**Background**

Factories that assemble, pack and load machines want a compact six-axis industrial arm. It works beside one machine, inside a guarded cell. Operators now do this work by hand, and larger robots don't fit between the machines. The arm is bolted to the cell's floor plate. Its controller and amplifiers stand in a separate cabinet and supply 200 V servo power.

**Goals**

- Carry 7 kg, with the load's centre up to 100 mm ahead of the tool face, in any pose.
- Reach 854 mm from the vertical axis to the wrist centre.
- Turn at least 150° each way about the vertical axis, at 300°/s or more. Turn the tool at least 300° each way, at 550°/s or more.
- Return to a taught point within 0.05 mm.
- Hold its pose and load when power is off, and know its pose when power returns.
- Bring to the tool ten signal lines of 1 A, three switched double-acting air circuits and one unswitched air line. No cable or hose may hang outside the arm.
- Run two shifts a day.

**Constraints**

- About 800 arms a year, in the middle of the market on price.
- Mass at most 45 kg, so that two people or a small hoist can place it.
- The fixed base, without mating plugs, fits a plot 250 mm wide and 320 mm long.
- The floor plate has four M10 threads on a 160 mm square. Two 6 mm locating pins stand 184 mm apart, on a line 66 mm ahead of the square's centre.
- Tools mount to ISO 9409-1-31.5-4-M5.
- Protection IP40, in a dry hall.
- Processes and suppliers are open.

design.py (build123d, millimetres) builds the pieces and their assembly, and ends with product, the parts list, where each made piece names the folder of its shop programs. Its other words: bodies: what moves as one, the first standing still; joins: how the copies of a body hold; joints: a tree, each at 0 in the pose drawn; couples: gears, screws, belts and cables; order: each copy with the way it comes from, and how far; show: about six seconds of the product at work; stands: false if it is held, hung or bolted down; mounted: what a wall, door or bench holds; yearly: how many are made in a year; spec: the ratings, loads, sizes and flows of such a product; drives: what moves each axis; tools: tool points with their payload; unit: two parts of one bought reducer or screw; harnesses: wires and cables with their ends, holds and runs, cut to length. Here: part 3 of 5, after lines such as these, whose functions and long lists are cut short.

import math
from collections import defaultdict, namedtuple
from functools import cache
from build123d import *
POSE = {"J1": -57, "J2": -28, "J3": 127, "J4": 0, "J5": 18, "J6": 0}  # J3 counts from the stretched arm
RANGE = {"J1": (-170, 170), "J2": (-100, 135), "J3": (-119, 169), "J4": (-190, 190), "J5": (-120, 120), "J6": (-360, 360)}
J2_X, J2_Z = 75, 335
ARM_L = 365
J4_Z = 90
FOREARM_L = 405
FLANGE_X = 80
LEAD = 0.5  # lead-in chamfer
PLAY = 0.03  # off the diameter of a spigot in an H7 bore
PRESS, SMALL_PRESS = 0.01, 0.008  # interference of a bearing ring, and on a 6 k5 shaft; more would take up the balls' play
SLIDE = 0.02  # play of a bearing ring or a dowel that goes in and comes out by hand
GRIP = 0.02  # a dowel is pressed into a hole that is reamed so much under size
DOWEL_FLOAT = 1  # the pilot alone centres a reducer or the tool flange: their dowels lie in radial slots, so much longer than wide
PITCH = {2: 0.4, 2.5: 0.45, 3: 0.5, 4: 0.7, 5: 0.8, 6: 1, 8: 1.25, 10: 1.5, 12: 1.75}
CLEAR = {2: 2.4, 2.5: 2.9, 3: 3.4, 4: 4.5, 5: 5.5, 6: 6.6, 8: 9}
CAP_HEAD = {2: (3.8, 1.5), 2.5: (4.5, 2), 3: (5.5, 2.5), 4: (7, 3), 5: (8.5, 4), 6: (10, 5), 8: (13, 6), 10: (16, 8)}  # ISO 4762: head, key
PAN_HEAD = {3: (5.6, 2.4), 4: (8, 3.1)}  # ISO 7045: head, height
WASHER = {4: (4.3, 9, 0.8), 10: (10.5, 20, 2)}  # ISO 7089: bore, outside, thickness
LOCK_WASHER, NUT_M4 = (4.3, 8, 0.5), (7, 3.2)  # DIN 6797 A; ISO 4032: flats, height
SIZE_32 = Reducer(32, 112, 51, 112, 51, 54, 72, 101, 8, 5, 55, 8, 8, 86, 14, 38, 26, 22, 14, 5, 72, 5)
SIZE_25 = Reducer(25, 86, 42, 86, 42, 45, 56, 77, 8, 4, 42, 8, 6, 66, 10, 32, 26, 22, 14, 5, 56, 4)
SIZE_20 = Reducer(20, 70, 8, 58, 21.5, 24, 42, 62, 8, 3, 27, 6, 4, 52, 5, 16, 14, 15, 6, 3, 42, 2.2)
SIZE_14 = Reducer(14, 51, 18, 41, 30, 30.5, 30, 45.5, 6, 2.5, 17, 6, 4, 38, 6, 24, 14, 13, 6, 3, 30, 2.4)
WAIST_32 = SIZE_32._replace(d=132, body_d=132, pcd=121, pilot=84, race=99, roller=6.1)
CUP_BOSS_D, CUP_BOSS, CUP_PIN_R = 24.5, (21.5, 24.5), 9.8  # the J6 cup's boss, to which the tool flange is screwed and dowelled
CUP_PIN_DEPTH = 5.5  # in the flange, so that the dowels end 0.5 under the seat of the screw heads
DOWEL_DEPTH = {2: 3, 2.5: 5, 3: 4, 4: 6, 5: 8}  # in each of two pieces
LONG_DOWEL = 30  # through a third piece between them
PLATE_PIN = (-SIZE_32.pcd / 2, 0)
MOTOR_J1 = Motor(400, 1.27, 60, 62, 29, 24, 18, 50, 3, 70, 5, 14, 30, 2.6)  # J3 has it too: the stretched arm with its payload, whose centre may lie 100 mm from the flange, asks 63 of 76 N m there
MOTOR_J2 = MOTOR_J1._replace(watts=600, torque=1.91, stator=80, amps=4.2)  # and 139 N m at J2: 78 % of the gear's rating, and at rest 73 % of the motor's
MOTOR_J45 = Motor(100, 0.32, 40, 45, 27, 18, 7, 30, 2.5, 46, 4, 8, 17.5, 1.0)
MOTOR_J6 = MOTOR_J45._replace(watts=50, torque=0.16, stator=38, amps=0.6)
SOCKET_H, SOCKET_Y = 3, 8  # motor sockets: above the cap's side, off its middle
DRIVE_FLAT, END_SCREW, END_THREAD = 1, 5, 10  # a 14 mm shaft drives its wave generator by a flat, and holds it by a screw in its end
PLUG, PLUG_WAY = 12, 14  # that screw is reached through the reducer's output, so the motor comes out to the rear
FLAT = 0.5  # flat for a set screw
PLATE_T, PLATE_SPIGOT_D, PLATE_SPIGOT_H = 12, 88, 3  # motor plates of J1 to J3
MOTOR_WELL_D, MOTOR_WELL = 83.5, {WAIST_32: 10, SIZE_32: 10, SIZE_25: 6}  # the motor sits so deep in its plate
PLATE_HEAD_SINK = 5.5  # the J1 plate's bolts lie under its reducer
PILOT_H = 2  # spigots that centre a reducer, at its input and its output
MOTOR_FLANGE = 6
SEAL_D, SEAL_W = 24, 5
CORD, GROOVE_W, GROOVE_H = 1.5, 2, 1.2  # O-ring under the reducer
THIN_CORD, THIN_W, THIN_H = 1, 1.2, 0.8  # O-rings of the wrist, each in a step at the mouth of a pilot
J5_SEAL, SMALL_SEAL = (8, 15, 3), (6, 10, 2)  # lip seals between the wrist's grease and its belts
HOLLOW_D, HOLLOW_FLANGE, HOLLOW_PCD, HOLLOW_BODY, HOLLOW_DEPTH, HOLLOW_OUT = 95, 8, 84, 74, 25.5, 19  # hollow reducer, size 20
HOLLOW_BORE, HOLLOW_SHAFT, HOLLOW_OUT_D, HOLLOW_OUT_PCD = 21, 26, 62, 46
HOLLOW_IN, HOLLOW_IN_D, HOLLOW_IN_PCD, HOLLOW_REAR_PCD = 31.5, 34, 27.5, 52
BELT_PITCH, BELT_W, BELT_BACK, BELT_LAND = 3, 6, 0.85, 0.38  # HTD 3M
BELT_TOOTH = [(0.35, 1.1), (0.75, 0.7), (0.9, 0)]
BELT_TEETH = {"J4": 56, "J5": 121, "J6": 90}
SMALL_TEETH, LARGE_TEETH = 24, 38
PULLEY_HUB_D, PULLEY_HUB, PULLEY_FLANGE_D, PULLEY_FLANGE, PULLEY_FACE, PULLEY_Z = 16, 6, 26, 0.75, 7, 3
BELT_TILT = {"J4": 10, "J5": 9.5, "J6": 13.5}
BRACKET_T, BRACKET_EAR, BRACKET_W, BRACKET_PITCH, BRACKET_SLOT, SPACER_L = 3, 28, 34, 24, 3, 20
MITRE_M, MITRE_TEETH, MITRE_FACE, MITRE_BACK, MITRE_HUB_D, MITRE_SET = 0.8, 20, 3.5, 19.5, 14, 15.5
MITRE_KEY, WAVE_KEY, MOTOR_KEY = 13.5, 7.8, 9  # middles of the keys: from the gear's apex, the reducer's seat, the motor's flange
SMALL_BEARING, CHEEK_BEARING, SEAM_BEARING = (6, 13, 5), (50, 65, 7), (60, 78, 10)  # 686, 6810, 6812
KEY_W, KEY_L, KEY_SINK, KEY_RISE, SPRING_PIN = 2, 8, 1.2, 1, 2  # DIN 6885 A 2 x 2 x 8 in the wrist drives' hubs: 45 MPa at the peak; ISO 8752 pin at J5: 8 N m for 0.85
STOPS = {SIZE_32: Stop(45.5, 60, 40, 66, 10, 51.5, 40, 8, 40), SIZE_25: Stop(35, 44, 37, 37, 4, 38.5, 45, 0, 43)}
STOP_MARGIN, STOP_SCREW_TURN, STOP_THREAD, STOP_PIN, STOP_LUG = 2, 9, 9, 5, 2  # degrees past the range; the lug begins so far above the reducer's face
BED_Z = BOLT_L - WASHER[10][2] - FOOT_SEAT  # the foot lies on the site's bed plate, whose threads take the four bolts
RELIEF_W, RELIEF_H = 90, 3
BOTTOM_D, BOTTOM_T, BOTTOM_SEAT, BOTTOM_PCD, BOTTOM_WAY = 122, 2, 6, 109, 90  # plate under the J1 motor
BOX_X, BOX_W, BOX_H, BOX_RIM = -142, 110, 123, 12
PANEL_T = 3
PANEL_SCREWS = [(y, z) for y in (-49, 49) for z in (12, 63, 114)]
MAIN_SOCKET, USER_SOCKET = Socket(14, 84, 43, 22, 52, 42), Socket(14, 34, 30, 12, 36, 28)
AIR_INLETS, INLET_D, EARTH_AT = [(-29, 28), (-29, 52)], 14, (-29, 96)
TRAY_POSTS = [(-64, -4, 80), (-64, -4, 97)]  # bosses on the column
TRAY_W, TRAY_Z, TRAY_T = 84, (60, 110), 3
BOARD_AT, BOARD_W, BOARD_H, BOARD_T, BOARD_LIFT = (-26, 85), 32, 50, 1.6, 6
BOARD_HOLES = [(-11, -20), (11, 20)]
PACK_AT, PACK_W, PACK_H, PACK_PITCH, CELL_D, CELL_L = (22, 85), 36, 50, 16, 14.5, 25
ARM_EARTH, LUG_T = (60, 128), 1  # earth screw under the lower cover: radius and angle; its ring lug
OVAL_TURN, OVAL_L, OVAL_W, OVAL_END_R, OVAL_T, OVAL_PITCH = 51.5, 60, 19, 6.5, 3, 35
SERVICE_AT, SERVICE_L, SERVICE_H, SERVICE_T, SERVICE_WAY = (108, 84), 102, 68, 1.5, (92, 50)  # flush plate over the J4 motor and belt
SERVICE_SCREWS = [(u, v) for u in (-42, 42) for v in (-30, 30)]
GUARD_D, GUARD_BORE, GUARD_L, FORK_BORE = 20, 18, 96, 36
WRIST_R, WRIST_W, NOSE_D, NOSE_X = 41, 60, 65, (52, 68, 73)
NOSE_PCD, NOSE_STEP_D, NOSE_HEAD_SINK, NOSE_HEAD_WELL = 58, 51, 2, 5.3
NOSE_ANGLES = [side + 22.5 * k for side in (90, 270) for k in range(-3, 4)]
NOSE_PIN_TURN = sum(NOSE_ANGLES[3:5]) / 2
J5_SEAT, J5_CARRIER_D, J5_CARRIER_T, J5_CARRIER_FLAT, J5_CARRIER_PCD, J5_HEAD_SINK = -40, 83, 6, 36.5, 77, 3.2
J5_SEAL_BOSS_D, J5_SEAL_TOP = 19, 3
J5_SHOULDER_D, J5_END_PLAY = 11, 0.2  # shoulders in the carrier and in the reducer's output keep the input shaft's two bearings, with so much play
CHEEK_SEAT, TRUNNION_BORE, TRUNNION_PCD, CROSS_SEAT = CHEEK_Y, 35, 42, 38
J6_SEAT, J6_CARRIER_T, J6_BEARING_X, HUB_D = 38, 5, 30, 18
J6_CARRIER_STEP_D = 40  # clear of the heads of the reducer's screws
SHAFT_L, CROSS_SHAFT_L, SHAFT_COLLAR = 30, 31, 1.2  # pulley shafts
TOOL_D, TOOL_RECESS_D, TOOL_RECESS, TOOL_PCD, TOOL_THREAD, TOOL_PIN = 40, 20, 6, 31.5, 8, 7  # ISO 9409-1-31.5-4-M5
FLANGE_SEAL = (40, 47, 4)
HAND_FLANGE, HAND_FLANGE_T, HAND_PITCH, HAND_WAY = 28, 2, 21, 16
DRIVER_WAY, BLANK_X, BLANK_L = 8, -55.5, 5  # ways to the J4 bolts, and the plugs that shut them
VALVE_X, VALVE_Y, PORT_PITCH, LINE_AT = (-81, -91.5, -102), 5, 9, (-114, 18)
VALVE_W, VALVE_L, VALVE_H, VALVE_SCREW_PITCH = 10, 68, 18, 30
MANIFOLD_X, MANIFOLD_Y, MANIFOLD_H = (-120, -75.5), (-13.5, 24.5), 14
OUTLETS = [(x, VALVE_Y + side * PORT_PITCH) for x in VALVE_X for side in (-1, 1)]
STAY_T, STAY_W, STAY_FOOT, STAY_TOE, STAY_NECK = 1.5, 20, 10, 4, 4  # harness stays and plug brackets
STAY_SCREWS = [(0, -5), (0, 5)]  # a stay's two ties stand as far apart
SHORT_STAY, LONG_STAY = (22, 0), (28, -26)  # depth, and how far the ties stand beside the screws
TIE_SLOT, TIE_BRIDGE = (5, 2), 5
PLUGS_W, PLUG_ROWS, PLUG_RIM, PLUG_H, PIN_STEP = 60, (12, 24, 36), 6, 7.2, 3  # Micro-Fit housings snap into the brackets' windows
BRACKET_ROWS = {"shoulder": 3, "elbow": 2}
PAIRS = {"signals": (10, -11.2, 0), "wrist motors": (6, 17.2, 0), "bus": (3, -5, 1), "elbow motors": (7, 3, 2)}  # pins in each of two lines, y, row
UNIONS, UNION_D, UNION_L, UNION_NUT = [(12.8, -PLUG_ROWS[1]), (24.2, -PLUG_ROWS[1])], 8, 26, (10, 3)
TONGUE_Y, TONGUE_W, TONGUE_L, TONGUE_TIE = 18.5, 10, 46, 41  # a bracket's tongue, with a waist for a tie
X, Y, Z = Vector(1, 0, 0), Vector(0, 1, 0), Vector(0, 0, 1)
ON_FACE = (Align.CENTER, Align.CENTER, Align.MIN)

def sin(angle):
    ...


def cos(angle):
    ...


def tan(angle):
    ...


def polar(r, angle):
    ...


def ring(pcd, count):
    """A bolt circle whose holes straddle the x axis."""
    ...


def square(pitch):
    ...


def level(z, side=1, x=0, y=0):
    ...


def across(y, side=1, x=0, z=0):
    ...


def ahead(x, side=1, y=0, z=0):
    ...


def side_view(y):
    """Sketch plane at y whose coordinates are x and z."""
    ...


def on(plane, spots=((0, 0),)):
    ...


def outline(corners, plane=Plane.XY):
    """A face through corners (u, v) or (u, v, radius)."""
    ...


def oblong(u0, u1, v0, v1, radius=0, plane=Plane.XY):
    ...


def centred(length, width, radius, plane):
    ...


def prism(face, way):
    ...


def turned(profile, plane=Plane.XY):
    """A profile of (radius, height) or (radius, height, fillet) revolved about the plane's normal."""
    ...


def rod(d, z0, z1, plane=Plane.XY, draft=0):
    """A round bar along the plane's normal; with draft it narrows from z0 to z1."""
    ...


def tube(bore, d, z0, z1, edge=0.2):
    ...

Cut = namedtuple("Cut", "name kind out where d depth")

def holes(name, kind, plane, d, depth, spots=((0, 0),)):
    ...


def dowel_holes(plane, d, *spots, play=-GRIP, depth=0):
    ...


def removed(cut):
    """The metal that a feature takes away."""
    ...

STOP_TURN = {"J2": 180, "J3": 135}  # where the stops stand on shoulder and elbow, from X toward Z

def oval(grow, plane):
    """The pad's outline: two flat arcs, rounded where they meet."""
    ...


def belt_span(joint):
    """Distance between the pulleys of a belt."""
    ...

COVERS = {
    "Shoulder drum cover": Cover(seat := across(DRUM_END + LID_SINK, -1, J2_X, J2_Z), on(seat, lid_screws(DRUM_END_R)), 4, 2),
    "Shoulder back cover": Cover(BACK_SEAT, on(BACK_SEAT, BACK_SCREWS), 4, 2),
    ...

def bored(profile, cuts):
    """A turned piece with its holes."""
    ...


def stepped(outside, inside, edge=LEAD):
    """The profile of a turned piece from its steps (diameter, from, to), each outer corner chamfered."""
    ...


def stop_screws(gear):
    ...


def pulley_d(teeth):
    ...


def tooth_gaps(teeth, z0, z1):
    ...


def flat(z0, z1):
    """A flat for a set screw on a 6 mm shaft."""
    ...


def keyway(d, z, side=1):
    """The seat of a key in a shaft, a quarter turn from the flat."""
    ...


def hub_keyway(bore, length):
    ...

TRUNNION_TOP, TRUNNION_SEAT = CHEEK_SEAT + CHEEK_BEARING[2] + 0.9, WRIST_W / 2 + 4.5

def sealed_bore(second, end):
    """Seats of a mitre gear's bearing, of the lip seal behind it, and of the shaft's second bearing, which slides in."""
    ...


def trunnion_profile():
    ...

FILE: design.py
def trunnion_cuts():
    top, spots = level(TRUNNION_TOP), ring(TRUNNION_PCD, 4)
    return [holes("screw holes", "drill", top, CLEAR[3], TRUNNION_TOP - WRIST_W / 2 + 0.5, spots), holes("counterbores", "sink", top, 6, TRUNNION_TOP - TRUNNION_SEAT, spots),
            holes("threads for jacking screws", "tap", top, 3, TRUNNION_TOP - WRIST_W / 2 + 1, ring(TRUNNION_PCD, 2))]


def make_trunnion():
    """Carries the wrist in the left cheek, and the J6 cross shaft within it."""
    return bored(trunnion_profile(), trunnion_cuts())


def j6_carrier_profile():
    rear, front = J6_SEAT - J6_CARRIER_T, J6_SEAT + PILOT_H
    return stepped([(HUB_D, MITRE_BACK, rear), (J6_CARRIER_STEP_D, rear, J6_SEAT - J6_CARRIER_T / 2), (SIZE_14.d - 0.2, J6_SEAT - J6_CARRIER_T / 2, J6_SEAT), (SIZE_14.pilot - PLAY, J6_SEAT, front)],
                   sealed_bore(J6_BEARING_X, front), 0.3)


def j6_carrier_cuts():
    return [holes("screw holes", "drill", level(J6_SEAT), CLEAR[SIZE_14.screw], J6_CARRIER_T / 2 + 0.5, ring(SIZE_14.pcd, SIZE_14.screws))]


def make_j6_carrier():
    """Holds the J6 input shaft behind its reducer."""
    return bored(j6_carrier_profile(), j6_carrier_cuts())


def j6_shaft_profile():
    (d, _, width), rear, front = SMALL_BEARING, CROSS_SEAT - CROSS_SHAFT_L, J6_SEAT + SIZE_14.hub
    collar = (J6_BEARING_X + width, J6_SEAT + PILOT_H + 0.5)
    return stepped([(d + SMALL_PRESS, rear, collar[0]), (8, *collar), (d, collar[1], front)], [(0, rear, front)], 0.3)


def j6_shaft_cuts():
    return [flat(MITRE_SET - 2, MITRE_SET + 2), flat(J6_SEAT + set_screw_z(SIZE_14) - 2.2, J6_SEAT + set_screw_z(SIZE_14) + 1.8),
            keyway(SMALL_BEARING[0], MITRE_KEY), keyway(SMALL_BEARING[0], J6_SEAT + WAVE_KEY)]


def make_j6_shaft():
    """From the mitre gears to the J6 wave generator."""
    return bored(j6_shaft_profile(), j6_shaft_cuts())


def nose_ring_profile():
    (rear, front, tip), seat, seal = NOSE_X, J6_SEAT + SIZE_14.flange, NOSE_X[2] - FLANGE_SEAL[2]
    return stepped([(NOSE_D, rear, front), (NOSE_STEP_D, front, tip)], [(SIZE_14.d, rear, seat), (SIZE_14.body_d + PLAY, seat, seal), (FLANGE_SEAL[1], seal, tip)])


def nose_ring_cuts():
    rear, seat, spots = level(NOSE_X[0], -1), level(J6_SEAT + SIZE_14.flange, -1), [polar(NOSE_PCD / 2, turn) for turn in NOSE_ANGLES]
    return [holes("screw holes", "drill", rear, CLEAR[2.5], NOSE_X[1] - NOSE_X[0] + 0.5, spots),
            holes("threads for the reducer", "tap", seat, SIZE_14.screw, 5.5, ring(SIZE_14.pcd, SIZE_14.screws)),
            dowel_holes(seat, 2, housing_pin(SIZE_14), play=SLIDE),
            dowel_holes(rear, 2.5, polar(NOSE_PCD / 2, -NOSE_PIN_TURN), play=SLIDE),
            holes("counterbores", "sink", level(NOSE_X[1]), NOSE_HEAD_WELL, NOSE_HEAD_SINK, spots)]


def make_nose_ring():
    return bored(nose_ring_profile(), nose_ring_cuts())


J6_OUT = J6_SEAT + SIZE_14.length
TOOL_SEAT = J6_SEAT + CUP_BOSS[1]


def tool_flange_profile():
    floor = FLANGE_X - TOOL_RECESS
    return stepped([(CUP_BOSS_D - SLIDE, TOOL_SEAT, J6_OUT), (TOOL_D - 0.02, J6_OUT, FLANGE_X)], [(0, TOOL_SEAT, floor), (TOOL_RECESS_D, floor, FLANGE_X)])


def tool_flange_cuts():
    face, spigot = level(FLANGE_X), level(TOOL_SEAT, -1)
    return [holes("threads for the tool", "tap", face, 5, TOOL_THREAD, ring(TOOL_PCD, 4)),
            holes("pin hole 5 H7", "ream", face, 5, TOOL_PIN, [(TOOL_PCD / 2, 0)]),
            holes("threads for the cup", "tap", spigot, SIZE_14.out_screw, 8.2, ring(SIZE_14.out_pcd, SIZE_14.out_screws)),  # they grip with 45 N m, twice the gear's peak
            dowel_holes(spigot, SIZE_14.pin, *output_pins(SIZE_14), depth=CUP_PIN_DEPTH)]


def make_tool_flange():
    return bored(tool_flange_profile(), tool_flange_cuts())


def manifold_cuts():
    top, under, middle = level(MANIFOLD_H), level(0), MANIFOLD_H / 2
    end = ahead(MANIFOLD_X[1], 1, VALVE_Y, middle)
    return [holes("outlet threads", "tap", top, 5, 6.5, [*OUTLETS, LINE_AT]),
            Cut("inlet threads", "tap", -Z, on(under, [(LINE_AT[0], VALVE_Y), LINE_AT]), 5, 4.8),
            Cut("ways to the outlets", "drill", -Z, on(under, OUTLETS), 2.5, middle),
            Cut("ways from the gallery", "drill", -Z, on(under, [(x, VALVE_Y) for x in VALVE_X]), 2.5, middle - 0.5),
            Cut("threads for the valves", "tap", -Z, on(under, [(x, VALVE_Y + side * VALVE_SCREW_PITCH / 2) for x in VALVE_X for side in (-1, 1)]), 2, 5),
            holes("supply gallery", "drill", end, 3.3, MANIFOLD_X[1] - LINE_AT[0]),
            holes("thread of the plug", "tap", end, 4, 5.2)]


def make_manifold():
    """Leads air from the three valves, and the straight line, to the outlets."""
    with BuildPart() as block:
        extrude(oblong(*MANIFOLD_X, *MANIFOLD_Y), amount=MANIFOLD_H, dir=Z)
        for cut in manifold_cuts():
            add(removed(cut), mode=Mode.SUBTRACT)
    return block.part


# ================================================================ sheet pieces and the board
def panel_threads():
    return [(3, (s.y + u, s.z + v)) for s in (MAIN_SOCKET, USER_SOCKET) for u, v in square(s.pitch)] + [(4, EARTH_AT)]


def make_connector_panel():
    with BuildPart() as panel:
        with BuildSketch():
            with Locations((0, (BOX_H + RELIEF_H) / 2)):
                RectangleRounded(BOX_W, BOX_H - RELIEF_H, 3)
            for socket in (MAIN_SOCKET, USER_SOCKET):
                with Locations((socket.y, socket.z)):
                    Circle(socket.d / 2 - 2, mode=Mode.SUBTRACT)
            with Locations(*AIR_INLETS):
                Circle(INLET_D / 2 + 0.2, mode=Mode.SUBTRACT)
            with Locations(*PANEL_SCREWS):
                Circle(CLEAR[4] / 2, mode=Mode.SUBTRACT)
            for thread, spot in panel_threads():
                with Locations(spot):
                    Circle(thread / 2, mode=Mode.SUBTRACT)
        extrude(amount=PANEL_T)
    return panel.part


PACK_SCREWS = [(4 - PACK_W / 2, side * PACK_PITCH) for side in (-1, 1)]


def tray_threads():
    return [(3, (y + u, z - v)) for (y, z), spots in ((BOARD_AT, BOARD_HOLES), (PACK_AT, PACK_SCREWS)) for u, v in spots]


def make_battery_tray():
    """Carries the battery pack and its board behind the panel."""
    with BuildPart() as tray:
        with BuildSketch():
            with Locations((0, sum(TRAY_Z) / 2)):
                RectangleRounded(TRAY_W, TRAY_Z[1] - TRAY_Z[0], 4)
            with Locations(*[post[1:] for post in TRAY_POSTS]):
                Circle(CLEAR[4] / 2, mode=Mode.SUBTRACT)
            for thread, spot in tray_threads():
                with Locations(spot):
                    Circle(thread / 2, mode=Mode.SUBTRACT)
        extrude(amount=TRAY_T)
    return tray.part


SMALL_MOTOR_SCREWS = ring(MOTOR_J45.pcd, 4)[::2]
J4_POSTS = [polar(HOLLOW_REAR_PCD / 2, turn) for turn in (90, 180, 270)]
J4_MOTOR = Pos(belt_span("J4"), 0) * Rot(0, 0, 90 - BELT_TILT["J4"])  # on its plate: square to the cast walls, its sockets down


def make_wrist_motor_plate():
    """Slides on its slots to tension the J5 or J6 belt, and leads the motor's heat into the fork."""
    half, ear, rear = MOTOR_J45.square / 2 + 1, BRACKET_W / 2, -BRACKET_EAR - 6.5
    edge = [(half, half, 4), (1 - half, half, 3), (-half - 3, ear, 3), (rear, ear, 4)]
    with BuildPart() as plate:
        with BuildSketch():
            add(outline(edge + [(x, -y, radius) for x, y, radius in edge[::-1]]))
            Circle(MOTOR_J45.pilot / 2 + 0.15, mode=Mode.SUBTRACT)
            with Locations(*SMALL_MOTOR_SCREWS):
                Circle(CLEAR[4] / 2, mode=Mode.SUBTRACT)
            with Locations((-BRACKET_EAR, -BRACKET_PITCH / 2), (-BRACKET_EAR, BRACKET_PITCH / 2)):
                SlotCenterToCenter(BRACKET_SLOT, CLEAR[4], mode=Mode.SUBTRACT)
        extrude(amount=BRACKET_T)
    return plate.part

def make_j4_motor_plate():
    """Slides on three posts to tension the J4 belt; a hexagon key reaches their screws behind the service plate."""
    half, wide = MOTOR_J45.square / 2 + 0.5, HOLLOW_REAR_PCD / 2 + 7
    corners = [(*tuple((J4_MOTOR * Pos(x, y)).position)[:2], 4) for x, y in ((-half, 0), (-half, -half), (half, -half), (half, half))]
    with BuildPart() as plate:
        with BuildSketch():
            add(outline([*corners, (8, wide, 6), (-8, wide, 6), (-wide, 8, 6), (-wide, -8, 6), (-8, -wide, 6), (8, -wide, 6)]))
            Circle(GUARD_D / 2 + 3, mode=Mode.SUBTRACT)
            with Locations(*J4_POSTS):
                SlotCenterToCenter(BRACKET_SLOT, CLEAR[4], mode=Mode.SUBTRACT)
            with Locations(J4_MOTOR):
                Circle(MOTOR_J45.pilot / 2 + 0.15, mode=Mode.SUBTRACT)
                with Locations(*SMALL_MOTOR_SCREWS):
                    Circle(CLEAR[4] / 2, mode=Mode.SUBTRACT)
        extrude(amount=BRACKET_T)
    return plate.part


def footed(web):
    """A foot with two screw holes, bent down into a web whose outline is given in y and z."""
    t = STAY_T
    with BuildPart() as angle:
        extrude(outline([(STAY_TOE, 0), (STAY_TOE, t), (-STAY_FOOT, t, 2 * t), (-STAY_FOOT, -STAY_NECK), (t - STAY_FOOT, -STAY_NECK), (t - STAY_FOOT, 0, t)], side_view(-STAY_W / 2)), amount=STAY_W, dir=Y)
        fillet(angle.edges().filter_by(Axis.Z).group_by(Axis.X)[-1], STAY_TOE)
        with Locations(*STAY_SCREWS):
            Hole(CLEAR[4] / 2)
        extrude(ahead(-STAY_FOOT) * web, amount=t, dir=X)
    return angle.part


def stay_web(depth, aside):
    """Each of its two ties passes a closed slot."""
    half, neck, slots = STAY_W / 2, -STAY_NECK, TIE_BRIDGE + TIE_SLOT[1] / 2 - depth
    crank = [(0, neck - 10), (aside, slots + 3)] * bool(aside)
    with BuildSketch() as web:
        add(outline([(-half, neck), *[(y - half, z, 2) for y, z in crank], (aside - half, -depth, 2), (aside + half, -depth, 2), *[(half, slots, 2)] * bool(aside), (half, neck)]))
        with Locations(*[(aside + y, slots) for _, y in STAY_SCREWS]):
            SlotOverall(*TIE_SLOT, mode=Mode.SUBTRACT)
    return web.face()


def make_harness_stay():
    """Anchors the harness beside a joint."""
    return footed(stay_web(*SHORT_STAY))


def make_forearm_stay():
    """Reaches back under the elbow's pad, so that J4 has a long stretch of harness to twist."""
    return footed(stay_web(*LONG_STAY))


def bracket_depth(rows):
    return PLUG_ROWS[rows - 1] + PLUG_RIM


def bracket_web(rows):
    half, low = PLUGS_W / 2, -bracket_depth(rows)
    with BuildSketch() as web:
        add(outline([(-half, -STAY_NECK, 2), (-half, -PLUG_ROWS[0] - PLUG_RIM, 2), (-half / 2, low, 2), (half, low, 2), (half, -STAY_NECK, 2)]))  # one corner clears the J4 motor
        for pins, y, row in PAIRS.values():
            if row < rows:
                with Locations((y, -PLUG_ROWS[row])):
                    Rectangle(pins * PIN_STEP + 1.2, PLUG_H, mode=Mode.SUBTRACT)
        with Locations(*UNIONS):
            Circle(UNION_D / 2 + 0.15, mode=Mode.SUBTRACT)
    return web.face()


def bracket_tongue():
    """Its flat part, with x counted from the web's outer face."""
    with BuildSketch() as tongue:
        add(outline([(-STAY_T, TONGUE_Y - TONGUE_W / 2), (-STAY_T, TONGUE_Y + TONGUE_W / 2), (-TONGUE_L, TONGUE_Y + TONGUE_W / 2, 2), (-TONGUE_L, TONGUE_Y - TONGUE_W / 2, 2)]))
        with Locations((-TONGUE_TIE, TONGUE_Y)):
            with GridLocations(0, TONGUE_W, 1, 2):
                RectangleRounded(TIE_SLOT[0], TONGUE_W - TIE_BRIDGE, 1, mode=Mode.SUBTRACT)
    return tongue.face()


def plug_bracket(rows):
    """Holds the plug pairs and air unions at which two harnesses part."""
    t, x, top = STAY_T, -STAY_FOOT, -bracket_depth(rows)
    low = top - 3 * t
    with BuildPart() as bracket:
        add(footed(bracket_web(rows)))
        extrude(outline([(x, top), (x, low + t, t), (x - 2 * t, low + t), (x - 2 * t, low), (x + t, low, 2 * t), (x + t, top)], side_view(TONGUE_Y - TONGUE_W / 2)), amount=TONGUE_W, dir=Y)
        extrude(level(low, 1, x) * bracket_tongue(), amount=t, dir=Z)
    return bracket.part


def make_shoulder_plug_bracket():
    return plug_bracket(BRACKET_ROWS["shoulder"])


def make_elbow_plug_bracket():
    return plug_bracket(BRACKET_ROWS["elbow"])


def make_bottom_plate():
    """Closes the way of the J1 motor."""
    with BuildPart() as plate:
        Cylinder(BOTTOM_D / 2, BOTTOM_T, align=ON_FACE)
        with Locations(*ring(BOTTOM_PCD, 4)):
            Hole(CLEAR[4] / 2)
    return plate.part


def make_service_plate():
    """Closes the way to the J4 motor and its belt."""
    with BuildPart() as plate:
        extrude(centred(SERVICE_L, SERVICE_H, 7, Plane.XY), amount=SERVICE_T, dir=Z)
        with Locations(*SERVICE_SCREWS):
            Hole(CLEAR[3] / 2)
    return plate.part


def make_oval_pad():
    with BuildPart() as pad:
        with BuildSketch():
            add(oval(0, Plane.XY))
            with GridLocations(0, OVAL_PITCH, 1, 2):
                Circle(CLEAR[4] / 2, mode=Mode.SUBTRACT)
        extrude(amount=OVAL_T)
    return pad.part


def make_battery_board():
    """Joins the encoder bus and feeds it the backup cells."""
    with BuildPart() as board:
        Box(BOARD_W, BOARD_H, BOARD_T, align=ON_FACE)
        with Locations(*BOARD_HOLES):
            Hole(3.2 / 2)
    return board.part


# ================================================================ bought units
# The reducers are catalogue gear sets at their catalogue lengths, which their supplier builds into sealed housings and hubs to the robot maker's drawing.
def cup_radius(gear):
    return gear.size * 2.54 / 2


def rollers(gear, play=0):
    """The crossed rollers' diamond in a reducer's profile."""
    r, middle, half = gear.race / 2 - PLAY / 2 + play, (gear.cup + gear.body) / 2 + 0.2, gear.roller * sin(45)
    return [(r, middle - half), (r + half, middle), (r, middle + half)]


def housing_pin(gear):
    """Where a dowel clocks a reducer's housing."""
    return polar(gear.pcd / 2, {WAIST_32: 270, SIZE_25: STOP_TURN["J3"] + 90, SIZE_20: 180}.get(gear, 0))


def dowel_slot(gear):
    """Its flanks take that dowel's torque."""
    pin, spot = int(gear.screw), Vector(housing_pin(gear))
    width, depth = pin + SLIDE, DOWEL_DEPTH[pin] + 0.5
    with BuildSketch(Plane(spot + Z * depth, spot, Z)) as floor:
        SlotCenterToCenter(DOWEL_FLOAT, width)
    return Cut("dowel slot", "keyway", -Z, [floor.sketch.face()], width, depth)


def output_pins(gear):
    return [(-CUP_PIN_R, 0), (CUP_PIN_R, 0)] if gear == SIZE_14 else [(gear.out_pcd / 2, 0)]


def make_reducer_housing(gear):
    """Circular spline and outer ring of the crossed roller bearing; the fine teeth are smooth."""
    r, outer, teeth = cup_radius(gear) + 0.05, gear.d / 2 - PLAY / 2, PILOT_H + gear.spline
    race, nose = rollers(gear, 0.06), [(gear.body_d / 2, gear.flange), (gear.body_d / 2, gear.body)] * (gear.body > gear.flange)
    pin, front = int(gear.screw), level(gear.flange)
    cuts = [dowel_holes(front, pin, housing_pin(gear)) if gear == SIZE_14 else dowel_slot(gear)]
    if gear in STOPS:  # holes for the stop's dowel and screws, and for the zero pin
        cuts += [dowel_holes(front, STOP_PIN, (gear.pcd / 2, 0)), holes("threads for the stop", "tap", front, gear.screw, STOP_THREAD, stop_screws(gear)),
                 dowel_holes(front, STOP_PIN, (-gear.pcd / 2, 0), play=SLIDE)]
    if gear.size > 20:
        cuts += [holes("counterbores", "sink", front, CAP_HEAD[gear.screw][0] + 0.3, gear.screw, ring(gear.pcd, gear.screws))]
    else:
        cuts += [holes("step for the O-ring", "sink", level(0, -1), gear.pilot + 2 * THIN_W, THIN_H)]
    with BuildPart() as housing:
        add(bored([(gear.pilot / 2, 0), (outer - 0.3, 0), (outer, 0.3), (outer, gear.flange - 0.3), (outer - 0.3, gear.flange), *nose, (race[0][0], gear.body),
                   *race[::-1], (race[0][0], gear.cup + 0.2), (r + 0.5, gear.cup + 0.2), (r + 0.5, teeth), (r, teeth), (r, PILOT_H + 0.2), (gear.pilot / 2, PILOT_H + 0.2)], cuts))
        with Locations(*ring(gear.pcd, gear.screws)):
            Hole((gear.screw if gear == SIZE_20 else CLEAR[gear.screw]) / 2)
    return housing.part


def make_reducer_output(gear):
    """Flexspline cup, inner ring and rollers."""
    r, wall, race = cup_radius(gear), gear.size / 40, rollers(gear)
    bore = {SIZE_20: SMALL_BEARING[1] + SLIDE, SIZE_14: CUP_BOSS_D}.get(gear, PLUG) / 2
    spigot = gear.out_d / 2 - PLAY / 2
    shoulder = [(race[0][0], gear.body), (spigot, gear.body)] * (gear.race > gear.out_d)
    with BuildPart() as output:
        add(turned([(r - wall, PILOT_H + 0.5), (r, PILOT_H + 0.5), (r, gear.cup), (race[0][0], gear.cup), *race, *shoulder, (spigot, gear.length - 0.3), (spigot - 0.3, gear.length),
                    (bore, gear.length), (bore, gear.cup - wall), (r - wall, gear.cup - wall)]))
        if gear == SIZE_20:  # the shoulder for the input shaft's far bearing
            add(tube(J5_SHOULDER_D, 2 * bore + 1, gear.cup - wall, gear.length - SMALL_BEARING[2] - J5_END_PLAY))
        if gear == SIZE_14:
            add(rod(CUP_BOSS_D + 1, *CUP_BOSS))
            with Locations(*ring(gear.out_pcd, gear.out_screws)):
                Hole(CLEAR[gear.out_screw] / 2)
            with BuildSketch():
                with Locations(*output_pins(gear)):
                    SlotCenterToCenter(DOWEL_FLOAT, gear.pin + SLIDE)
            extrude(amount=gear.length, mode=Mode.SUBTRACT)
        else:
            with Locations(*on(level(gear.length), ring(gear.out_pcd, gear.out_screws))):
                Hole(gear.out_screw / 2, output_thread(gear))
            with Locations(*on(level(gear.length), output_pins(gear))):
                Hole((gear.pin - GRIP) / 2, DOWEL_DEPTH[gear.pin])
    return output.part


def output_thread(gear):
    return gear.length - gear.cup


def set_screw_z(gear):
    return gear.hub - 2.3


def make_wave_generator(gear):
    """The cam with its thin ball bearing; its ellipse is round."""
    r, low, top, ball = cup_radius(gear) - gear.size / 40 - 0.05, PILOT_H + 0.5, PILOT_H + gear.spline, gear.size / 6
    foot, relief, roof = SMALL_BEARING[2] - J5_CARRIER_T + 0.2, J5_SEAL_BOSS_D / 2 + 1, J5_SEAL_TOP + 0.7
    boss = [(gear.bore / 2, foot), (J5_SEAL[0] / 2, foot), (J5_SEAL[0] / 2, roof), (relief, roof), (relief, low)] if gear == SIZE_20 else [(gear.bore / 2, low)]
    with BuildPart() as cam:
        add(turned([*boss, (r, low), (r, top), (r - ball / 3, top), (r - ball / 3, top - ball / 2), (r - 4 * ball / 3, top - ball / 2), (r - 4 * ball / 3, top), (gear.hub_d / 2, top),
                    (gear.hub_d / 2, gear.hub), (gear.bore / 2, gear.hub)]))
        if gear.size > 20:  # a flat in the bore, and a web for the end screw
            extrude(oblong(gear.bore / 2 - DRIVE_FLAT, gear.bore / 2 + 1, -5, 5, 0, level(low)), amount=gear.hub - low, dir=Z)
            add(tube(CLEAR[END_SCREW], gear.bore + 2, MOTOR_J1.shaft_l - PLATE_T, gear.hub))
        elif gear == SIZE_20:
            add(rod(SPRING_PIN, -gear.hub_d, gear.hub_d, ahead(0, 1, 0, set_screw_z(gear))), mode=Mode.SUBTRACT)
        else:
            add([rod(3, 0, gear.hub_d / 2 + 1, ahead(0, 1, 0, set_screw_z(gear))), hub_keyway(gear.bore, gear.hub)], mode=Mode.SUBTRACT)
    return cam.part


def make_hollow_reducer_housing():
    with BuildPart() as housing:
        add(tube(HOLLOW_SHAFT + 0.12, HOLLOW_BODY - PLAY, -HOLLOW_DEPTH, HOLLOW_OUT - 1, 0.8))
        add(tube(HOLLOW_BODY - 2, HOLLOW_D, 0, HOLLOW_FLANGE))
        add(rod(HOLLOW_OUT_D + 0.12, 2, HOLLOW_OUT), mode=Mode.SUBTRACT)
        add(turned([(30, 5.9), (35.1, 11), (30, 16.1)]), mode=Mode.SUBTRACT)
        with Locations(*ring(HOLLOW_PCD, 12)):
            Hole(3.5 / 2)
        with Locations(*on(level(-HOLLOW_DEPTH), J4_POSTS)):
            Hole(4 / 2, 9.5)
        with Locations((HOLLOW_PCD / 2, 0)):
            Hole((3 + SLIDE) / 2)
    return housing.part


def make_hollow_reducer_output():
    with BuildPart() as output:
        add(tube(HOLLOW_SHAFT + 0.9, HOLLOW_OUT_D, 2.3, HOLLOW_OUT, 0.5))
        add(turned([(30, 6), (35, 11), (30, 16)]))  # crossed rollers
        with Locations(*on(level(HOLLOW_OUT), ring(HOLLOW_OUT_PCD, 8))):
            Hole(4 / 2, 7.5)
        with Locations((HOLLOW_OUT_PCD / 2, 0, HOLLOW_OUT)):
            Hole((4 + SLIDE) / 2, DOWEL_DEPTH[4])
    return output.part


def make_hollow_reducer_input():
    with BuildPart() as shaft:
        add(tube(HOLLOW_BORE, HOLLOW_SHAFT, 1 - HOLLOW_IN, HOLLOW_OUT + 1))
        add(tube(HOLLOW_BORE, HOLLOW_IN_D - PLAY, -HOLLOW_IN, -HOLLOW_DEPTH - 0.2))
        with Locations(*on(level(-HOLLOW_IN), ring(HOLLOW_IN_PCD, 6))):
            Hole(3 / 2, 5.2)
    return shaft.part


def motor_section(motor, z):
    """A motor's body: square, its corners cut back for the flange screws."""
    half = motor.square / 2
    cut = (motor.pcd / 2 - motor.screw) * math.sqrt(2) - half
    return outline([(half, cut), (cut, half), (-cut, half), (-half, cut), (-half, -cut), (-cut, -half), (cut, -half), (half, -cut)], level(z))


def motor_screws(motor):
    return ring(motor.pcd, 4) if motor.square > 40 else SMALL_MOTOR_SCREWS


def motor_length(motor):
    return motor.stator + motor.brake + motor.encoder


def make_motor_stator(motor):
    half = motor.square / 2
    with BuildPart() as stator:
        extrude(oblong(-half, half, -half, half, 3), amount=MOTOR_FLANGE, dir=-Z)
        extrude(motor_section(motor, -MOTOR_FLANGE), amount=motor.stator - MOTOR_FLANGE, dir=-Z)
        Cylinder((motor.pilot - PLAY) / 2, motor.pilot_h, align=ON_FACE)
        add(rod(half + 1, 5 - motor.stator, -MOTOR_FLANGE - 3), mode=Mode.SUBTRACT)
        Hole(motor.shaft / 2 + 0.04)
        with Locations(*motor_screws(motor)):
            Hole((CLEAR[motor.screw] if motor.square > 40 else motor.screw) / 2)
    return stator.part


def make_motor_rotor(motor):
    r = motor.shaft / 2
    with BuildPart() as rotor:
        add(turned([(0, -motor.stator - motor.brake - 4), (r, -motor.stator - motor.brake - 4), (r, motor.shaft_l - LEAD), (r - LEAD, motor.shaft_l), (0, motor.shaft_l)]))
        add(rod(motor.square / 2, 5.1 - motor.stator, -MOTOR_FLANGE - 3.1))
        if motor.brake:  # brake disc
            add(rod(0.7 * motor.square, -motor.stator - 8, -motor.stator - 5))
        if motor.square > 40:
            extrude(oblong(r - DRIVE_FLAT, r + 1, -r, r, 0, level(PLATE_T + PILOT_H)), amount=motor.shaft_l, dir=Z, mode=Mode.SUBTRACT)
            with Locations((0, 0, motor.shaft_l)):
                Hole(END_SCREW / 2, END_THREAD)
        else:
            extrude(oblong(r - FLAT, r + 1, -r, r, 0, level(PULLEY_Z)), amount=motor.shaft_l, dir=Z, mode=Mode.SUBTRACT)
            add(removed(keyway(motor.shaft, MOTOR_KEY)), mode=Mode.SUBTRACT)
    return rotor.part


def make_motor_brake(motor):
    with BuildPart() as brake:
        extrude(motor_section(motor, -motor.stator), amount=motor.brake, dir=-Z)
        add(rod(0.7 * motor.square + 1, -motor.stator - 8.2, -motor.stator - 4.8), mode=Mode.SUBTRACT)
        add(rod(motor.shaft + 1, -motor_length(motor), 0), mode=Mode.SUBTRACT)
    return brake.part


def make_motor_encoder(motor):
    """The rear cap, with the sockets for power and for the encoder bus."""
    half, rear = motor.square / 2, -motor_length(motor)
    with BuildPart() as cap:
        add(turned([(0, rear), (half - 1.5, rear, 6), (half - 1.5, rear + motor.encoder), (motor.shaft / 2 + 0.5, rear + motor.encoder), (motor.shaft / 2 + 0.5, rear + motor.encoder - 5), (0, rear + motor.encoder - 5)]))
        mouth = ahead(half + SOCKET_H, 1, 0, rear + motor.socket)
        extrude(oblong(-16.5, 16.5, -5.5, 5.5, 1.5, mouth), amount=half - 6, dir=-X)
        with BuildSketch(mouth):
            with Locations((-SOCKET_Y, 0)):
                Rectangle(10.2, 7.2)  # Micro-Fit 2x3
            with Locations((SOCKET_Y, 0)):
                Rectangle(14.4, 5.4)  # JST PHD 2x6
        extrude(amount=-6.2, mode=Mode.SUBTRACT)
    return cap.part


def make_motor_pulley():
    low, bore = PULLEY_HUB + PULLEY_FLANGE, MOTOR_J45.shaft
    with BuildPart() as pulley:
        add(rod(pulley_d(SMALL_TEETH), low, low + PULLEY_FACE))
        add(tooth_gaps(SMALL_TEETH, low, low + PULLEY_FACE), mode=Mode.SUBTRACT)
        add([rod(PULLEY_HUB_D, 0, PULLEY_HUB), rod(PULLEY_FLANGE_D, PULLEY_HUB, low), rod(PULLEY_FLANGE_D, low + PULLEY_FACE, low + PULLEY_FACE + PULLEY_FLANGE)])
        Hole(bore / 2)
        add([rod(3, 0, PULLEY_HUB_D, ahead(0, 1, 0, PULLEY_HUB / 2)), hub_keyway(bore, MOTOR_J45.shaft_l)], mode=Mode.SUBTRACT)
    return pulley.part


def make_belt(joint):
    """Round the driven pulley at the origin and the motor's on the X axis."""
    span, count = belt_span(joint), BELT_TEETH[joint]
    r1, r2 = [teeth * BELT_PITCH / math.tau for teeth in (LARGE_TEETH if joint == "J4" else SMALL_TEETH, SMALL_TEETH)]
    lean = math.asin((r1 - r2) / span)
    wrap, run = r1 * (math.pi / 2 + lean), span * math.cos(lean)

    def point(s, h):
        if s > count * BELT_PITCH / 2 or s < 0:
            x, y = point(-s % (count * BELT_PITCH), h)
            return x, -y
        if s < wrap:
            return -(r1 + h) * math.cos(s / r1), (r1 + h) * math.sin(s / r1)
        if s < wrap + run:
            return (r1 + h) * math.sin(lean) + (s - wrap) * math.cos(lean), (r1 + h) * math.cos(lean) - (s - wrap) * math.sin(lean)
        turn = lean + (s - wrap - run) / r2
        return span + (r2 + h) * math.sin(turn), (r2 + h) * math.cos(turn)

    tooth = [(-u, depth) for u, depth in BELT_TOOTH[::-1]] + BELT_TOOTH
    with BuildPart() as belt:
        with BuildLine() as back:
            for side in (-1, 1):
                Line(point(side * wrap, BELT_BACK), point(side * (wrap + run), BELT_BACK))
            ThreePointArc(point(wrap, BELT_BACK), point(0, BELT_BACK), point(-wrap, BELT_BACK))
            ThreePointArc(point(wrap + run, BELT_BACK), (span + r2 + BELT_BACK, 0), point(-wrap - run, BELT_BACK))
        teeth = Wire.make_polygon([point(k * BELT_PITCH + u, -BELT_LAND - depth) for k in range(count) for u, depth in tooth])
        extrude(level(-BELT_W / 2) * Face(back.wire(), [teeth]), amount=BELT_W, dir=Z)
    return belt.part


def make_mitre_gear():
    pitch = MITRE_M * MITRE_TEETH / 2
    cone = pitch / sin(45)
    toe, root = 1 - MITRE_FACE / cone, -1.25 * MITRE_M

    def flank(height):
        """Half a tooth's thickness on the back cone, at a height over the pitch circle."""
        angle = math.acos(min(1, cone * cos(20) / (cone + height)))
        return (cone + height) * ((math.pi * MITRE_M / 4 - 0.04) / cone + tan(20) - math.radians(20) - math.tan(angle) + angle)

    def heel(height, share=1):
        return share * (pitch + height * cos(45)), share * (pitch - height * sin(45))

    heights = [k * MITRE_M for k in (-1.5, -0.6, 0, 0.5, 1)]
    tooth = [(h, flank(h)) for h in heights] + [(h, -flank(h)) for h in heights[::-1]]
    with BuildPart() as one_tooth:
        loft([Face(Wire.make_polygon([(heel(h, share)[0], share * t, heel(h, share)[1]) for h, t in tooth])) for share in (toe, 1)], ruled=True)
    with BuildPart() as gear:
        add(turned([(3, heel(root, toe - 0.02)[1]), heel(root, toe - 0.02), heel(root, 1.02), (MITRE_HUB_D / 2, pitch + 2), (MITRE_HUB_D / 2, MITRE_BACK - 1), (4, MITRE_BACK - 1), (4, MITRE_BACK), (3, MITRE_BACK)]))
        with PolarLocations(0, MITRE_TEETH):
            add(one_tooth.part)
        add([rod(3, 0, MITRE_HUB_D, ahead(0, 1, 0, MITRE_SET)), hub_keyway(SMALL_BEARING[0], MITRE_BACK)], mode=Mode.SUBTRACT)
    return gear.part


def make_bearing_ring(size, outer):
    """One ring of a sealed ball bearing; the inner carries the row of balls."""
    bore, d, width = size
    middle, ball = (bore + d) / 4, (d - bore) / 8
    land = bore / 2 + 0.15 * (d - bore) + 0.04 * outer
    row = [(land, width / 2 - ball), (middle + ball / 2 + 0.04 * outer, width / 2), (land, width / 2 + ball)] * (size != SMALL_BEARING)
    seat, edge = (d / 2, -0.3) if outer else (bore / 2, 0.3)
    with BuildPart() as bearing:
        add(turned([(seat + edge, 0), (seat, 0.3), (seat, width - 0.3), (seat + edge, width), *([(d / 2 - 1.2 * ball, width), (land, width - 0.4)] if outer else [(land, width)]), *row[::-1],
                    *([(land, 0.4), (d / 2 - 1.2 * ball, 0)] if outer else [(land, 0)])]))
    return bearing.part


def make_lip_seal(bore, d, width):
    wall = (d - bore) / 8
    with BuildPart() as seal:
        add(turned([(d / 2, 0), (d / 2, width), (d / 2 - wall, width), (d / 2 - wall, wall), (bore / 2 + 1.5 * wall, wall), (bore / 2 + wall, width - 0.5), (bore / 2 - 0.1, width - 1), (bore / 2 + wall / 2, 0)]))
    return seal.part


def make_o_ring(bore, cord):
    with BuildPart() as seal:
        Torus((bore + cord) / 2, cord / 2)
    return seal.part


def make_valve():
    """Two-position valve with a solenoid at each end; its ports look up."""
    with BuildPart() as valve:
        extrude(oblong(-VALVE_W / 2, VALVE_W / 2, -VALVE_L / 2, VALVE_L / 2, 1), amount=VALVE_H, dir=-Z)
        with BuildSketch(level(-VALVE_H)):
            Rectangle(VALVE_W, VALVE_SCREW_PITCH + 6)
        extrude(amount=2, mode=Mode.SUBTRACT)
        with GridLocations(0, VALVE_SCREW_PITCH, 1, 2):
            Hole(CLEAR[2] / 2)
        with GridLocations(0, PORT_PITCH, 1, 3):
            Hole(2.5 / 2, 6)
        with Locations((0, VALVE_L / 2 - 6, -VALVE_H)):
            Box(8.2, 4.9, 9.4, mode=Mode.SUBTRACT)  # JST PH 3
    return valve.part


def make_battery_holder():
    with BuildPart() as holder:
        extrude(oblong(-PACK_W / 2, PACK_W / 2, -PACK_H / 2, PACK_H / 2, 2), amount=2, dir=Z)
        with Locations((4, 0, 0)):
            Box(CELL_L + 3, PACK_H - 1, 11, align=ON_FACE)
        with Locations((4, 0, 2)):
            with GridLocations(0, PACK_PITCH, 1, 3):
                Box(CELL_L, CELL_D + 0.2, 11, align=ON_FACE, mode=Mode.SUBTRACT)
        with Locations(*PACK_SCREWS):
            Hole(CLEAR[3] / 2)
    return holder.part


def make_cell():
    with BuildPart() as cell:
        add(turned([(0, 0), (CELL_D / 2, 0, 0.5), (CELL_D / 2, CELL_L - 1, 0.5), (2.2, CELL_L - 1), (2.2, CELL_L), (0, CELL_L)]))
    return cell.part


# ================================================================ sockets, fittings and screws
def hexagon(flats, z0, z1):
    return prism(outline([polar(flats / 2 / cos(30), 60 * k) for k in range(6)], level(z0)), Z * (z1 - z0))


def contacts(count, pitch):
    """The places of a round connector's contacts."""
    grid = [((i + j % 2 / 2) * pitch, j * pitch * cos(30)) for i in range(-5, 6) for j in range(-5, 6)]
    return sorted(grid, key=lambda spot: round(math.hypot(*spot), 3))[:count]


MAIN_CONTACTS, USER_CONTACTS = contacts(61, 4), contacts(10, 3.2)


def make_panel_socket(socket, pins):
    half = socket.flange / 2
    with BuildPart() as shell_:
        extrude(oblong(-half, half, -half, half, 4), amount=3, dir=Z)
        add(tube(socket.d - 5, socket.d, 3, socket.length, 0.8))
        add(rod(socket.d - 4.5, -8, 0))
        with Locations(*square(socket.pitch)):
            Hole(CLEAR[3] / 2)
        with Locations(*pins):
            Cylinder(0.6, socket.length - 4, align=ON_FACE)
    return shell_.part


def make_hand_socket():
    with BuildPart() as socket:
        extrude(centred(HAND_FLANGE, HAND_FLANGE, 3.5, Plane.XY), amount=HAND_FLANGE_T, dir=Z)
        add([rod(HAND_WAY - 0.5, -9, 0), tube(15, 18, HAND_FLANGE_T, 14)])
        with Locations(*square(HAND_PITCH)):
            Hole(CLEAR[3] / 2)
        with Locations(*USER_CONTACTS):
            Cylinder(0.6, 10, align=ON_FACE)
    return socket.part


def make_socket_cap():
    with BuildPart() as cap:
        add(turned([(9, 7), (14, 7, 1), (14, 16, 2), (0, 16), (0, 14), (9, 14)]))
        with PolarLocations(14.4, 18):
            Cylinder(1, 40, mode=Mode.SUBTRACT)
    return cap.part


def make_air_inlet():
    """Bulkhead fitting: G1/4 outside, push-in for 4 mm tube inside."""
    with BuildPart() as fitting:
        add([hexagon(17, 0, 14), rod(INLET_D, -10, 0), rod(11, -12, -10)])
        add([rod(11.8, 4, 14), rod(3, -12, 4)], mode=Mode.SUBTRACT)
    return fitting.part


def make_air_union():
    with BuildPart() as union:
        add([rod(UNION_D, -UNION_L / 2, UNION_L / 2), hexagon(UNION_NUT[0], STAY_T / 2, STAY_T / 2 + UNION_NUT[1])])
        Hole(2.5 / 2)
    return union.part


def make_nut(d, flats, height):
    with BuildPart() as nut:
        add(hexagon(flats, 0, height))
        Hole(d / 2)
    return nut.part


def make_air_outlet(barb):
    with BuildPart() as nipple:
        add([rod(5, -10, 0), hexagon(7, 0, 3), turned([(0, 3), (barb / 2, 3), (barb / 2, 5.5), (barb / 2 + 0.4, 5.5), (barb / 2 - 0.1, 8), (0, 8)])])
        Hole(barb / 2 - 0.6)
    return nipple.part


def make_push_in_fitting():
    with BuildPart() as fitting:
        add([rod(5, -3.5, 0), hexagon(10, 0, 5), rod(9.8, 5, 14), rod(8.5, 14, 16)])
        Hole(2.5 / 2)
    return fitting.part


def shank(d, length):
    tip = 0.6 * PITCH[d]
    return [(0, -length), (d / 2 - tip, -length), (d / 2, tip - length), (d / 2, 0)]


def make_cap_screw(d, length):
    head, key = CAP_HEAD[d]
    with BuildPart() as screw:
        add(turned([*shank(d, length), (head / 2, 0), (head / 2, 0.9 * d), (head / 2 - 0.1 * d, d), (0, d)]))
        add(hexagon(key, 0.45 * d, d), mode=Mode.SUBTRACT)
    return screw.part


def make_pan_screw(d, length):
    head, height = PAN_HEAD[d]
    with BuildPart() as screw:
        add(turned([*shank(d, length), (head / 2, 0), (head / 2, height, 0.55 * height), (0, height)]))
        with Locations((0, 0, height)):
            for turn in (0, 90):
                Box(d, d / 5, height, rotation=(0, 0, turn), mode=Mode.SUBTRACT)
    return screw.part


def make_set_screw(d, length):
    with BuildPart() as screw:
        add(turned([*shank(d, length), (0, 0)]))
        add(hexagon(d / 2, -d / 2, 0), mode=Mode.SUBTRACT)
    return screw.part


def make_standoff(d, length, stud):
    with BuildPart() as post:
        add([hexagon(CAP_HEAD[d][0], 0, length), turned([*shank(d, stud), (0, 0)])])
        add(rod(d, max(length - 8, 0.8), length), mode=Mode.SUBTRACT)
    return post.part


def make_blanking_plug():
    r = DRIVER_WAY / 2 + 0.15
    with BuildPart() as plug:
        add(turned([(0, -BLANK_L), (r, -BLANK_L), (r, -1), (r - 0.4, 0), (r - 1, 0), (r - 1, 1 - BLANK_L), (0, 1 - BLANK_L)]))
    return plug.part


def make_dowel(d, length):
    with BuildPart() as pin:
        Cylinder(d / 2, length, align=ON_FACE)
        chamfer(pin.edges().filter_by(GeomType.CIRCLE), 0.3)
    return pin.part


def make_key():
    with BuildPart() as key:
        with BuildSketch():
            SlotOverall(KEY_L, KEY_W, rotation=90)
        extrude(amount=KEY_W)
    return key.part


def make_spring_pin():
    with BuildPart() as pin:
        add(tube(0.6 * SPRING_PIN, SPRING_PIN + GRIP, -SIZE_20.hub_d / 2, SIZE_20.hub_d / 2, 0.15))
        Box(0.2, SPRING_PIN, SIZE_20.hub_d, align=(Align.CENTER, Align.MIN, Align.CENTER), mode=Mode.SUBTRACT)
    return pin.part


def make_lock_washer():
    """Toothed outside; drawn pressed flat."""
    bore, outside, thickness = LOCK_WASHER
    with BuildPart() as washer:
        Cylinder(outside / 2, thickness, align=ON_FACE)
        Hole(bore / 2)
        with PolarLocations(outside / 2, 8):
            Box(1.8, 1, thickness, align=ON_FACE, mode=Mode.SUBTRACT)
    return washer.part


def make_washer(d):
    bore, outside, thickness = WASHER[d]
    with BuildPart() as washer:
        Cylinder(outside / 2, thickness, align=ON_FACE)
        Hole(bore / 2)
    return washer.part


# ================================================================ the links in their pose
BASE = Pos(0, 0, BED_Z) * Rot(0, 0, -90)
SHOULDER = BASE * Rot(0, 0, POSE["J1"])
ARM = SHOULDER * Pos(J2_X, 0, J2_Z) * Rot(0, POSE["J2"], 0)
ELBOW = ARM * Pos(0, 0, ARM_L) * Rot(0, POSE["J3"] - 90, 0)
FORK = ELBOW * Pos(FOREARM_L, 0, J4_Z) * Rot(POSE["J4"], 0, 0)
WRIST = FORK * Rot(0, POSE["J5"], 0)
FLANGE = WRIST * Rot(POSE["J6"], 0, 0)
FLIP = Rot(180, 0, 0)

PLACES, BODIES, JOINS, JOINTS, MOTORS, STAYS, BRACKETS, EARTHS = defaultdict(list), defaultdict(list), [], [], {}, {}, {}, {}


def at(frame, *point):
    return [round(v, 3) for v in (frame * Pos(*point)).position]


def toward(frame, *way):
    return [round(v, 6) for v in ((frame * Pos(*way)).position - frame.position).normalized()]


def lift(z, turn=0):
    return Pos(0, 0, z) * Rot(0, 0, turn)


def fit(piece, body, frame, spots=((0, 0),)):
    """Places copies of a piece at spots of a frame, and gives their names."""
    first = len(PLACES[piece])
    PLACES[piece] += [frame * Pos(*spot) for spot in spots]
    names = [f"{piece}-{k + 1}" for k in range(first, len(PLACES[piece]))]
    BODIES[body] += names
    return names


def step(names, frame, travel=60):
    """A step of assembly that comes down the Z axis of a frame."""
    return {"put": names, "from": toward(frame, 0, 0, 1), "travel": travel}


def put(piece, body, frame, spots=((0, 0),), travel=60, way=Pos()):
    return step(fit(piece, body, frame, spots), frame * way, travel)


def led(placing, link, *moves):
    """A step whose way in has corners: its moves, from its place outward, in a link's frame."""
    return {"put": placing["put"], "path": [[b - a for a, b in zip(at(link, 0, 0, 0), at(link, *move))] for move in moves]}


def group(name, steps, frame, travel):
    return [{"group": name, "steps": steps}, step(["@" + name], frame, travel)]


def pressed(piece, body, frame, seat, way=Pos()):
    names = fit(piece, body, frame)
    JOINS.append([*names, seat, "press"])
    return step(names, frame * way)


def dowels(d, body, face, seat, *spots, length=0):
    """Dowels pressed into a seat, their middles in a face."""
    length = length or 2 * DOWEL_DEPTH[d]
    return [pressed(f"Dowel {d}x{length}", body, face * Pos(*spot, -length / 2), seat) for spot in spots]


def bearing(piece, frame, housing, shaft, way=Pos(), floats=False):
    """Both rings of a bearing; housing and shaft are (copy, body). A floating outer ring slides in its greased bore."""
    outer, inner = fit(piece + " outer ring", housing[1], frame), fit(piece + " inner ring", shaft[1], frame)
    JOINS.extend([[*inner, shaft[0], "press"]] + [[*outer, housing[0], "press"]] * (not floats))
    return step(outer + inner, frame * way)


def thin_o_ring(bore, body, face):
    return put(f"O-ring {bore}", body, face * lift(THIN_H / 2))


def earth_screw(name, body, seat, piece="Earth screw"):
    """A screw and a toothed washer on a ring lug, whose wire leaves along the seat's X."""
    steps = [put("Lock washer", body, seat * lift(LUG_T)), put(piece, body, seat * lift(LUG_T + LOCK_WASHER[2]))]
    EARTHS[name] = (*steps[1]["put"], seat)
    return steps


def hinge(name, carrier, body, frame):
    JOINTS.append({"name": name, "type": "hinge", "on": carrier, "moves": body, "at": at(frame, 0, 0, 0), "axis": toward(frame, 0, 0, 1)})
    if name in RANGE:
        JOINTS[-1]["range"] = [end - POSE[name] for end in RANGE[name]]


def set_screw(piece, body, frame, x, z):
    return put(piece, body, frame * ahead(x, 1, 0, z).location, travel=45)


def key(body, shaft, d, z):
    return put("Key", body, shaft * across(d / 2 - KEY_SINK, 1, 0, z).location, travel=45)


MOTOR_KINDS = {"Waist and elbow motor": MOTOR_J1, "J2 motor": MOTOR_J2, "Forearm motor": MOTOR_J45, "J6 motor": MOTOR_J6}
REDUCERS = {"J1": WAIST_32, "J2": SIZE_32, "J3": SIZE_25, "J5": SIZE_20, "J6": SIZE_14}


def servo(joint, kind, body, frame):
    motor = MOTOR_KINDS[kind]
    fixed = [fit(f"{kind} {part}", body, frame)[0] for part in ("stator", "encoder", "brake")[:3 if motor.brake else 2]]
    rotor = fit(kind + " rotor", joint + " rotor", frame * Rot(0, 0, ROTOR_TURN.get(joint, 0)))
    hinge(joint + " rotor", body, joint + " rotor", frame * lift(-3))
    MOTORS[joint] = (motor, frame, *fixed[:2], *rotor)
    return fixed + rotor


def reducer(joint, frame, fixed, turning, out_frame=None):
    return fit(joint + " reducer housing", fixed, frame) + fit(joint + " reducer output", turning, out_frame or frame)


def dowelled_reducer(joint, frame, fixed, turning, output, travel):
    """The output's dowel is pressed in on the bench, over an anvil in the empty cup; then the reducer goes onto its wave generator."""
    gear = REDUCERS[joint]
    parts = reducer(joint, frame, fixed, turning, output * lift(-gear.length))
    return group(joint + " reducer", [{"put": parts}, *dowels(gear.pin, turning, output, parts[1], *output_pins(gear))], frame, travel)


STANDING = lift(STAY_T) * Rot(0, 180, 0)  # a web that rises from its seat; the others hang below it


def foot_screws(body, seat):
    """Those deep in the shoulder take a ball-ended key."""
    return put("Cap screw M4x8" if body == "shoulder" else "Pan screw M4x8", body, seat * lift(STAY_T), STAY_SCREWS, 200)


def stay(name, body, seat, stance=Pos(), way=(), piece="Harness stay"):
    placing, screws = step(fit(piece, body, seat * stance), seat, 200), foot_screws(body, seat)
    STAYS[name] = (*placing["put"], seat * stance, screws["put"][0])
    return [led(placing, *way) if way else placing, led(screws, *way) if name == "floor" else screws]


def plug_bracket_steps(body, seat, stance, way):
    frame, piece = seat * stance, body.title() + " plug bracket"
    web, spots = frame * ahead(STAY_T / 2 - STAY_FOOT).location * Rot(0, 0, 90), [(z, -y) for y, z in UNIONS]  # their flats face each other
    steps = [{"put": fit(piece, body, frame)}, put("Air union", body, web, spots), put("Air union nut", body, web * lift(-STAY_T / 2 - UNION_NUT[1]), spots, way=FLIP)]
    built, placing = group(body + " plugs", steps, seat, 70)
    screws = foot_screws(body, seat)
    BRACKETS[body] = (piece + "-1", frame, BRACKET_ROWS[body], steps[1]["put"], screws["put"][0])
    return [built, led(placing, *way), screws]

def cover(name, body, link):
    seat, screws, thread, floor = COVERS[name]
    spots = [tuple(seat.to_local_coords(spot))[:2] for spot in screws]
    return [put(name, body, link * seat.location, travel=30), put(f"Pan screw M{thread}x8", body, link * seat.location * lift(floor), spots, 35)]


def main_drive(joint, body, driven, wall, output, sockets):
    """Motor, plate and reducer of J1, J2 or J3. wall: the face that they are bolted to; output: the driven link's flange; sockets: the turn of the motor."""
    gear, rotor = REDUCERS[joint], joint + " rotor"
    plate = wall * lift(-PLATE_SPIGOT_H)
    face = plate * lift(MOTOR_WELL[gear] + PLATE_T)
    motor, unit = plate * lift(MOTOR_WELL[gear], sockets), face * Rot(0, 0, -STOP_TURN.get(joint, 180))
    name = fit({"J1": "Waist", "J2": "Large", "J3": "Elbow"}[joint] + " motor plate", body, plate)
    pin_z, pin_l = ((PLATE_SPIGOT_H + MOTOR_WELL[gear] + PLATE_T) / 2, LONG_DOWEL) if gear == SIZE_32 else (PLATE_SPIGOT_H, 0)
    steps = group(joint + " drive", [
        {"put": name},
        *dowels(SIZE_32.pin, body, plate * lift(pin_z), *name, PLATE_PIN, length=pin_l),
        pressed("Shaft seal", body, face * lift(PILOT_H - SEAL_W), *name),
        step(servo(joint, "J2 motor" if joint == "J2" else "Waist and elbow motor", body, motor), motor * FLIP),
        put("Cap screw M5x12", body, motor * lift(-MOTOR_FLANGE) * FLIP, ring(MOTOR_J1.pcd, 4), 150),
        put(joint + " wave generator", rotor, motor * lift(PLATE_T)),
        put("Cap screw M5x12", rotor, motor * lift(PLATE_T + gear.hub)),
        put(f"O-ring {gear.pilot + 1}", body, face * lift(-GROOVE_H / 2)),
    ], wall, 220)
    if gear != SIZE_32:
        screw, seat = ("M5x25", face * lift(-PLATE_HEAD_SINK)) if gear == WAIST_32 else ("M5x20", plate * lift(PLATE_T))
        steps += [put("Cap screw " + screw, body, seat, ring(SIZE_32.pcd, SIZE_32.screws)), *dowels(gear.screw, body, unit, *name, housing_pin(gear))]
    steps += [*dowelled_reducer(joint, unit, body, driven, output, 90), put("Set screw M12x12", driven, output)]
    steps += [put("Cap screw " + {"J1": "M5x60", "J2": "M5x75", "J3": "M4x50"}[joint], body, unit * lift(gear.flange - gear.screw), ring(gear.pcd, gear.screws), 100)]
    return steps + (stop_steps(joint, body, unit * lift(gear.flange)) if gear in STOPS else [])


def stop_steps(joint, body, face):
    gear, housing = REDUCERS[joint], joint + " reducer housing-1"
    stop, block = STOPS[gear], fit(joint + " stop", body, face)
    ends = [face * Rot(0, 0, side * stop.span / 2) * Pos((stop.inner + stop.outer) / 2, 0) * upend for side, upend in ((1, Pos()), (-1, lift(stop.height) * FLIP))]
    buffers = [fit("Stop buffer" if joint == "J2" else "Elbow stop buffer", body, end)[0] for end in ends]
    JOINS.extend([buffer, *block, "glue"] for buffer in buffers)
    return [pressed(joint + " stop guard", body, face, housing),
            *dowels(STOP_PIN, body, face, housing, (gear.pcd / 2, 0)),
            *group(joint + " stop", [{"put": block}, step(buffers, face)], face, 60),
            put(f"Cap screw M{gear.screw}x{stop.screw_l}", body, face * lift(stop.height - stop.sink), stop_screws(gear), 100)]


def slot_screws(screw, body, frame, spots, travel=60):
    """Screws that clamp a motor plate by its slots, on washers."""
    return [put("Washer M4", body, frame, spots, travel), put(screw, body, frame * lift(WASHER[4][2]), spots, travel)]


def belt_motor(joint, kind, body, frame, plate, plate_frame):
    """A small motor with its pulley and its plate, built aside."""
    shaft = frame * lift(PULLEY_Z, ROTOR_TURN[joint])
    return [{"put": servo(joint, kind, body, frame)},
            key(joint + " rotor", shaft, MOTOR_J45.shaft, MOTOR_KEY - PULLEY_Z),
            put("Motor pulley", joint + " rotor", shaft),
            set_screw("Set screw M3x4", joint + " rotor", shaft, MOTOR_J45.shaft / 2 - FLAT + 4, PULLEY_HUB / 2),
            step(fit(plate, body, plate_frame), frame),
            put("Cap screw M4x8", body, frame * lift(BRACKET_T), SMALL_MOTOR_SCREWS)]


# Each motor pulley stands where its grooves meet the belt's teeth.
ROTOR_TURN = {"J4": BELT_TILT["J4"], "J5": -BELT_TILT["J5"] + 180 / SMALL_TEETH, "J6": -BELT_TILT["J6"]}
SET_X = SMALL_BEARING[0] / 2 - FLAT + 4
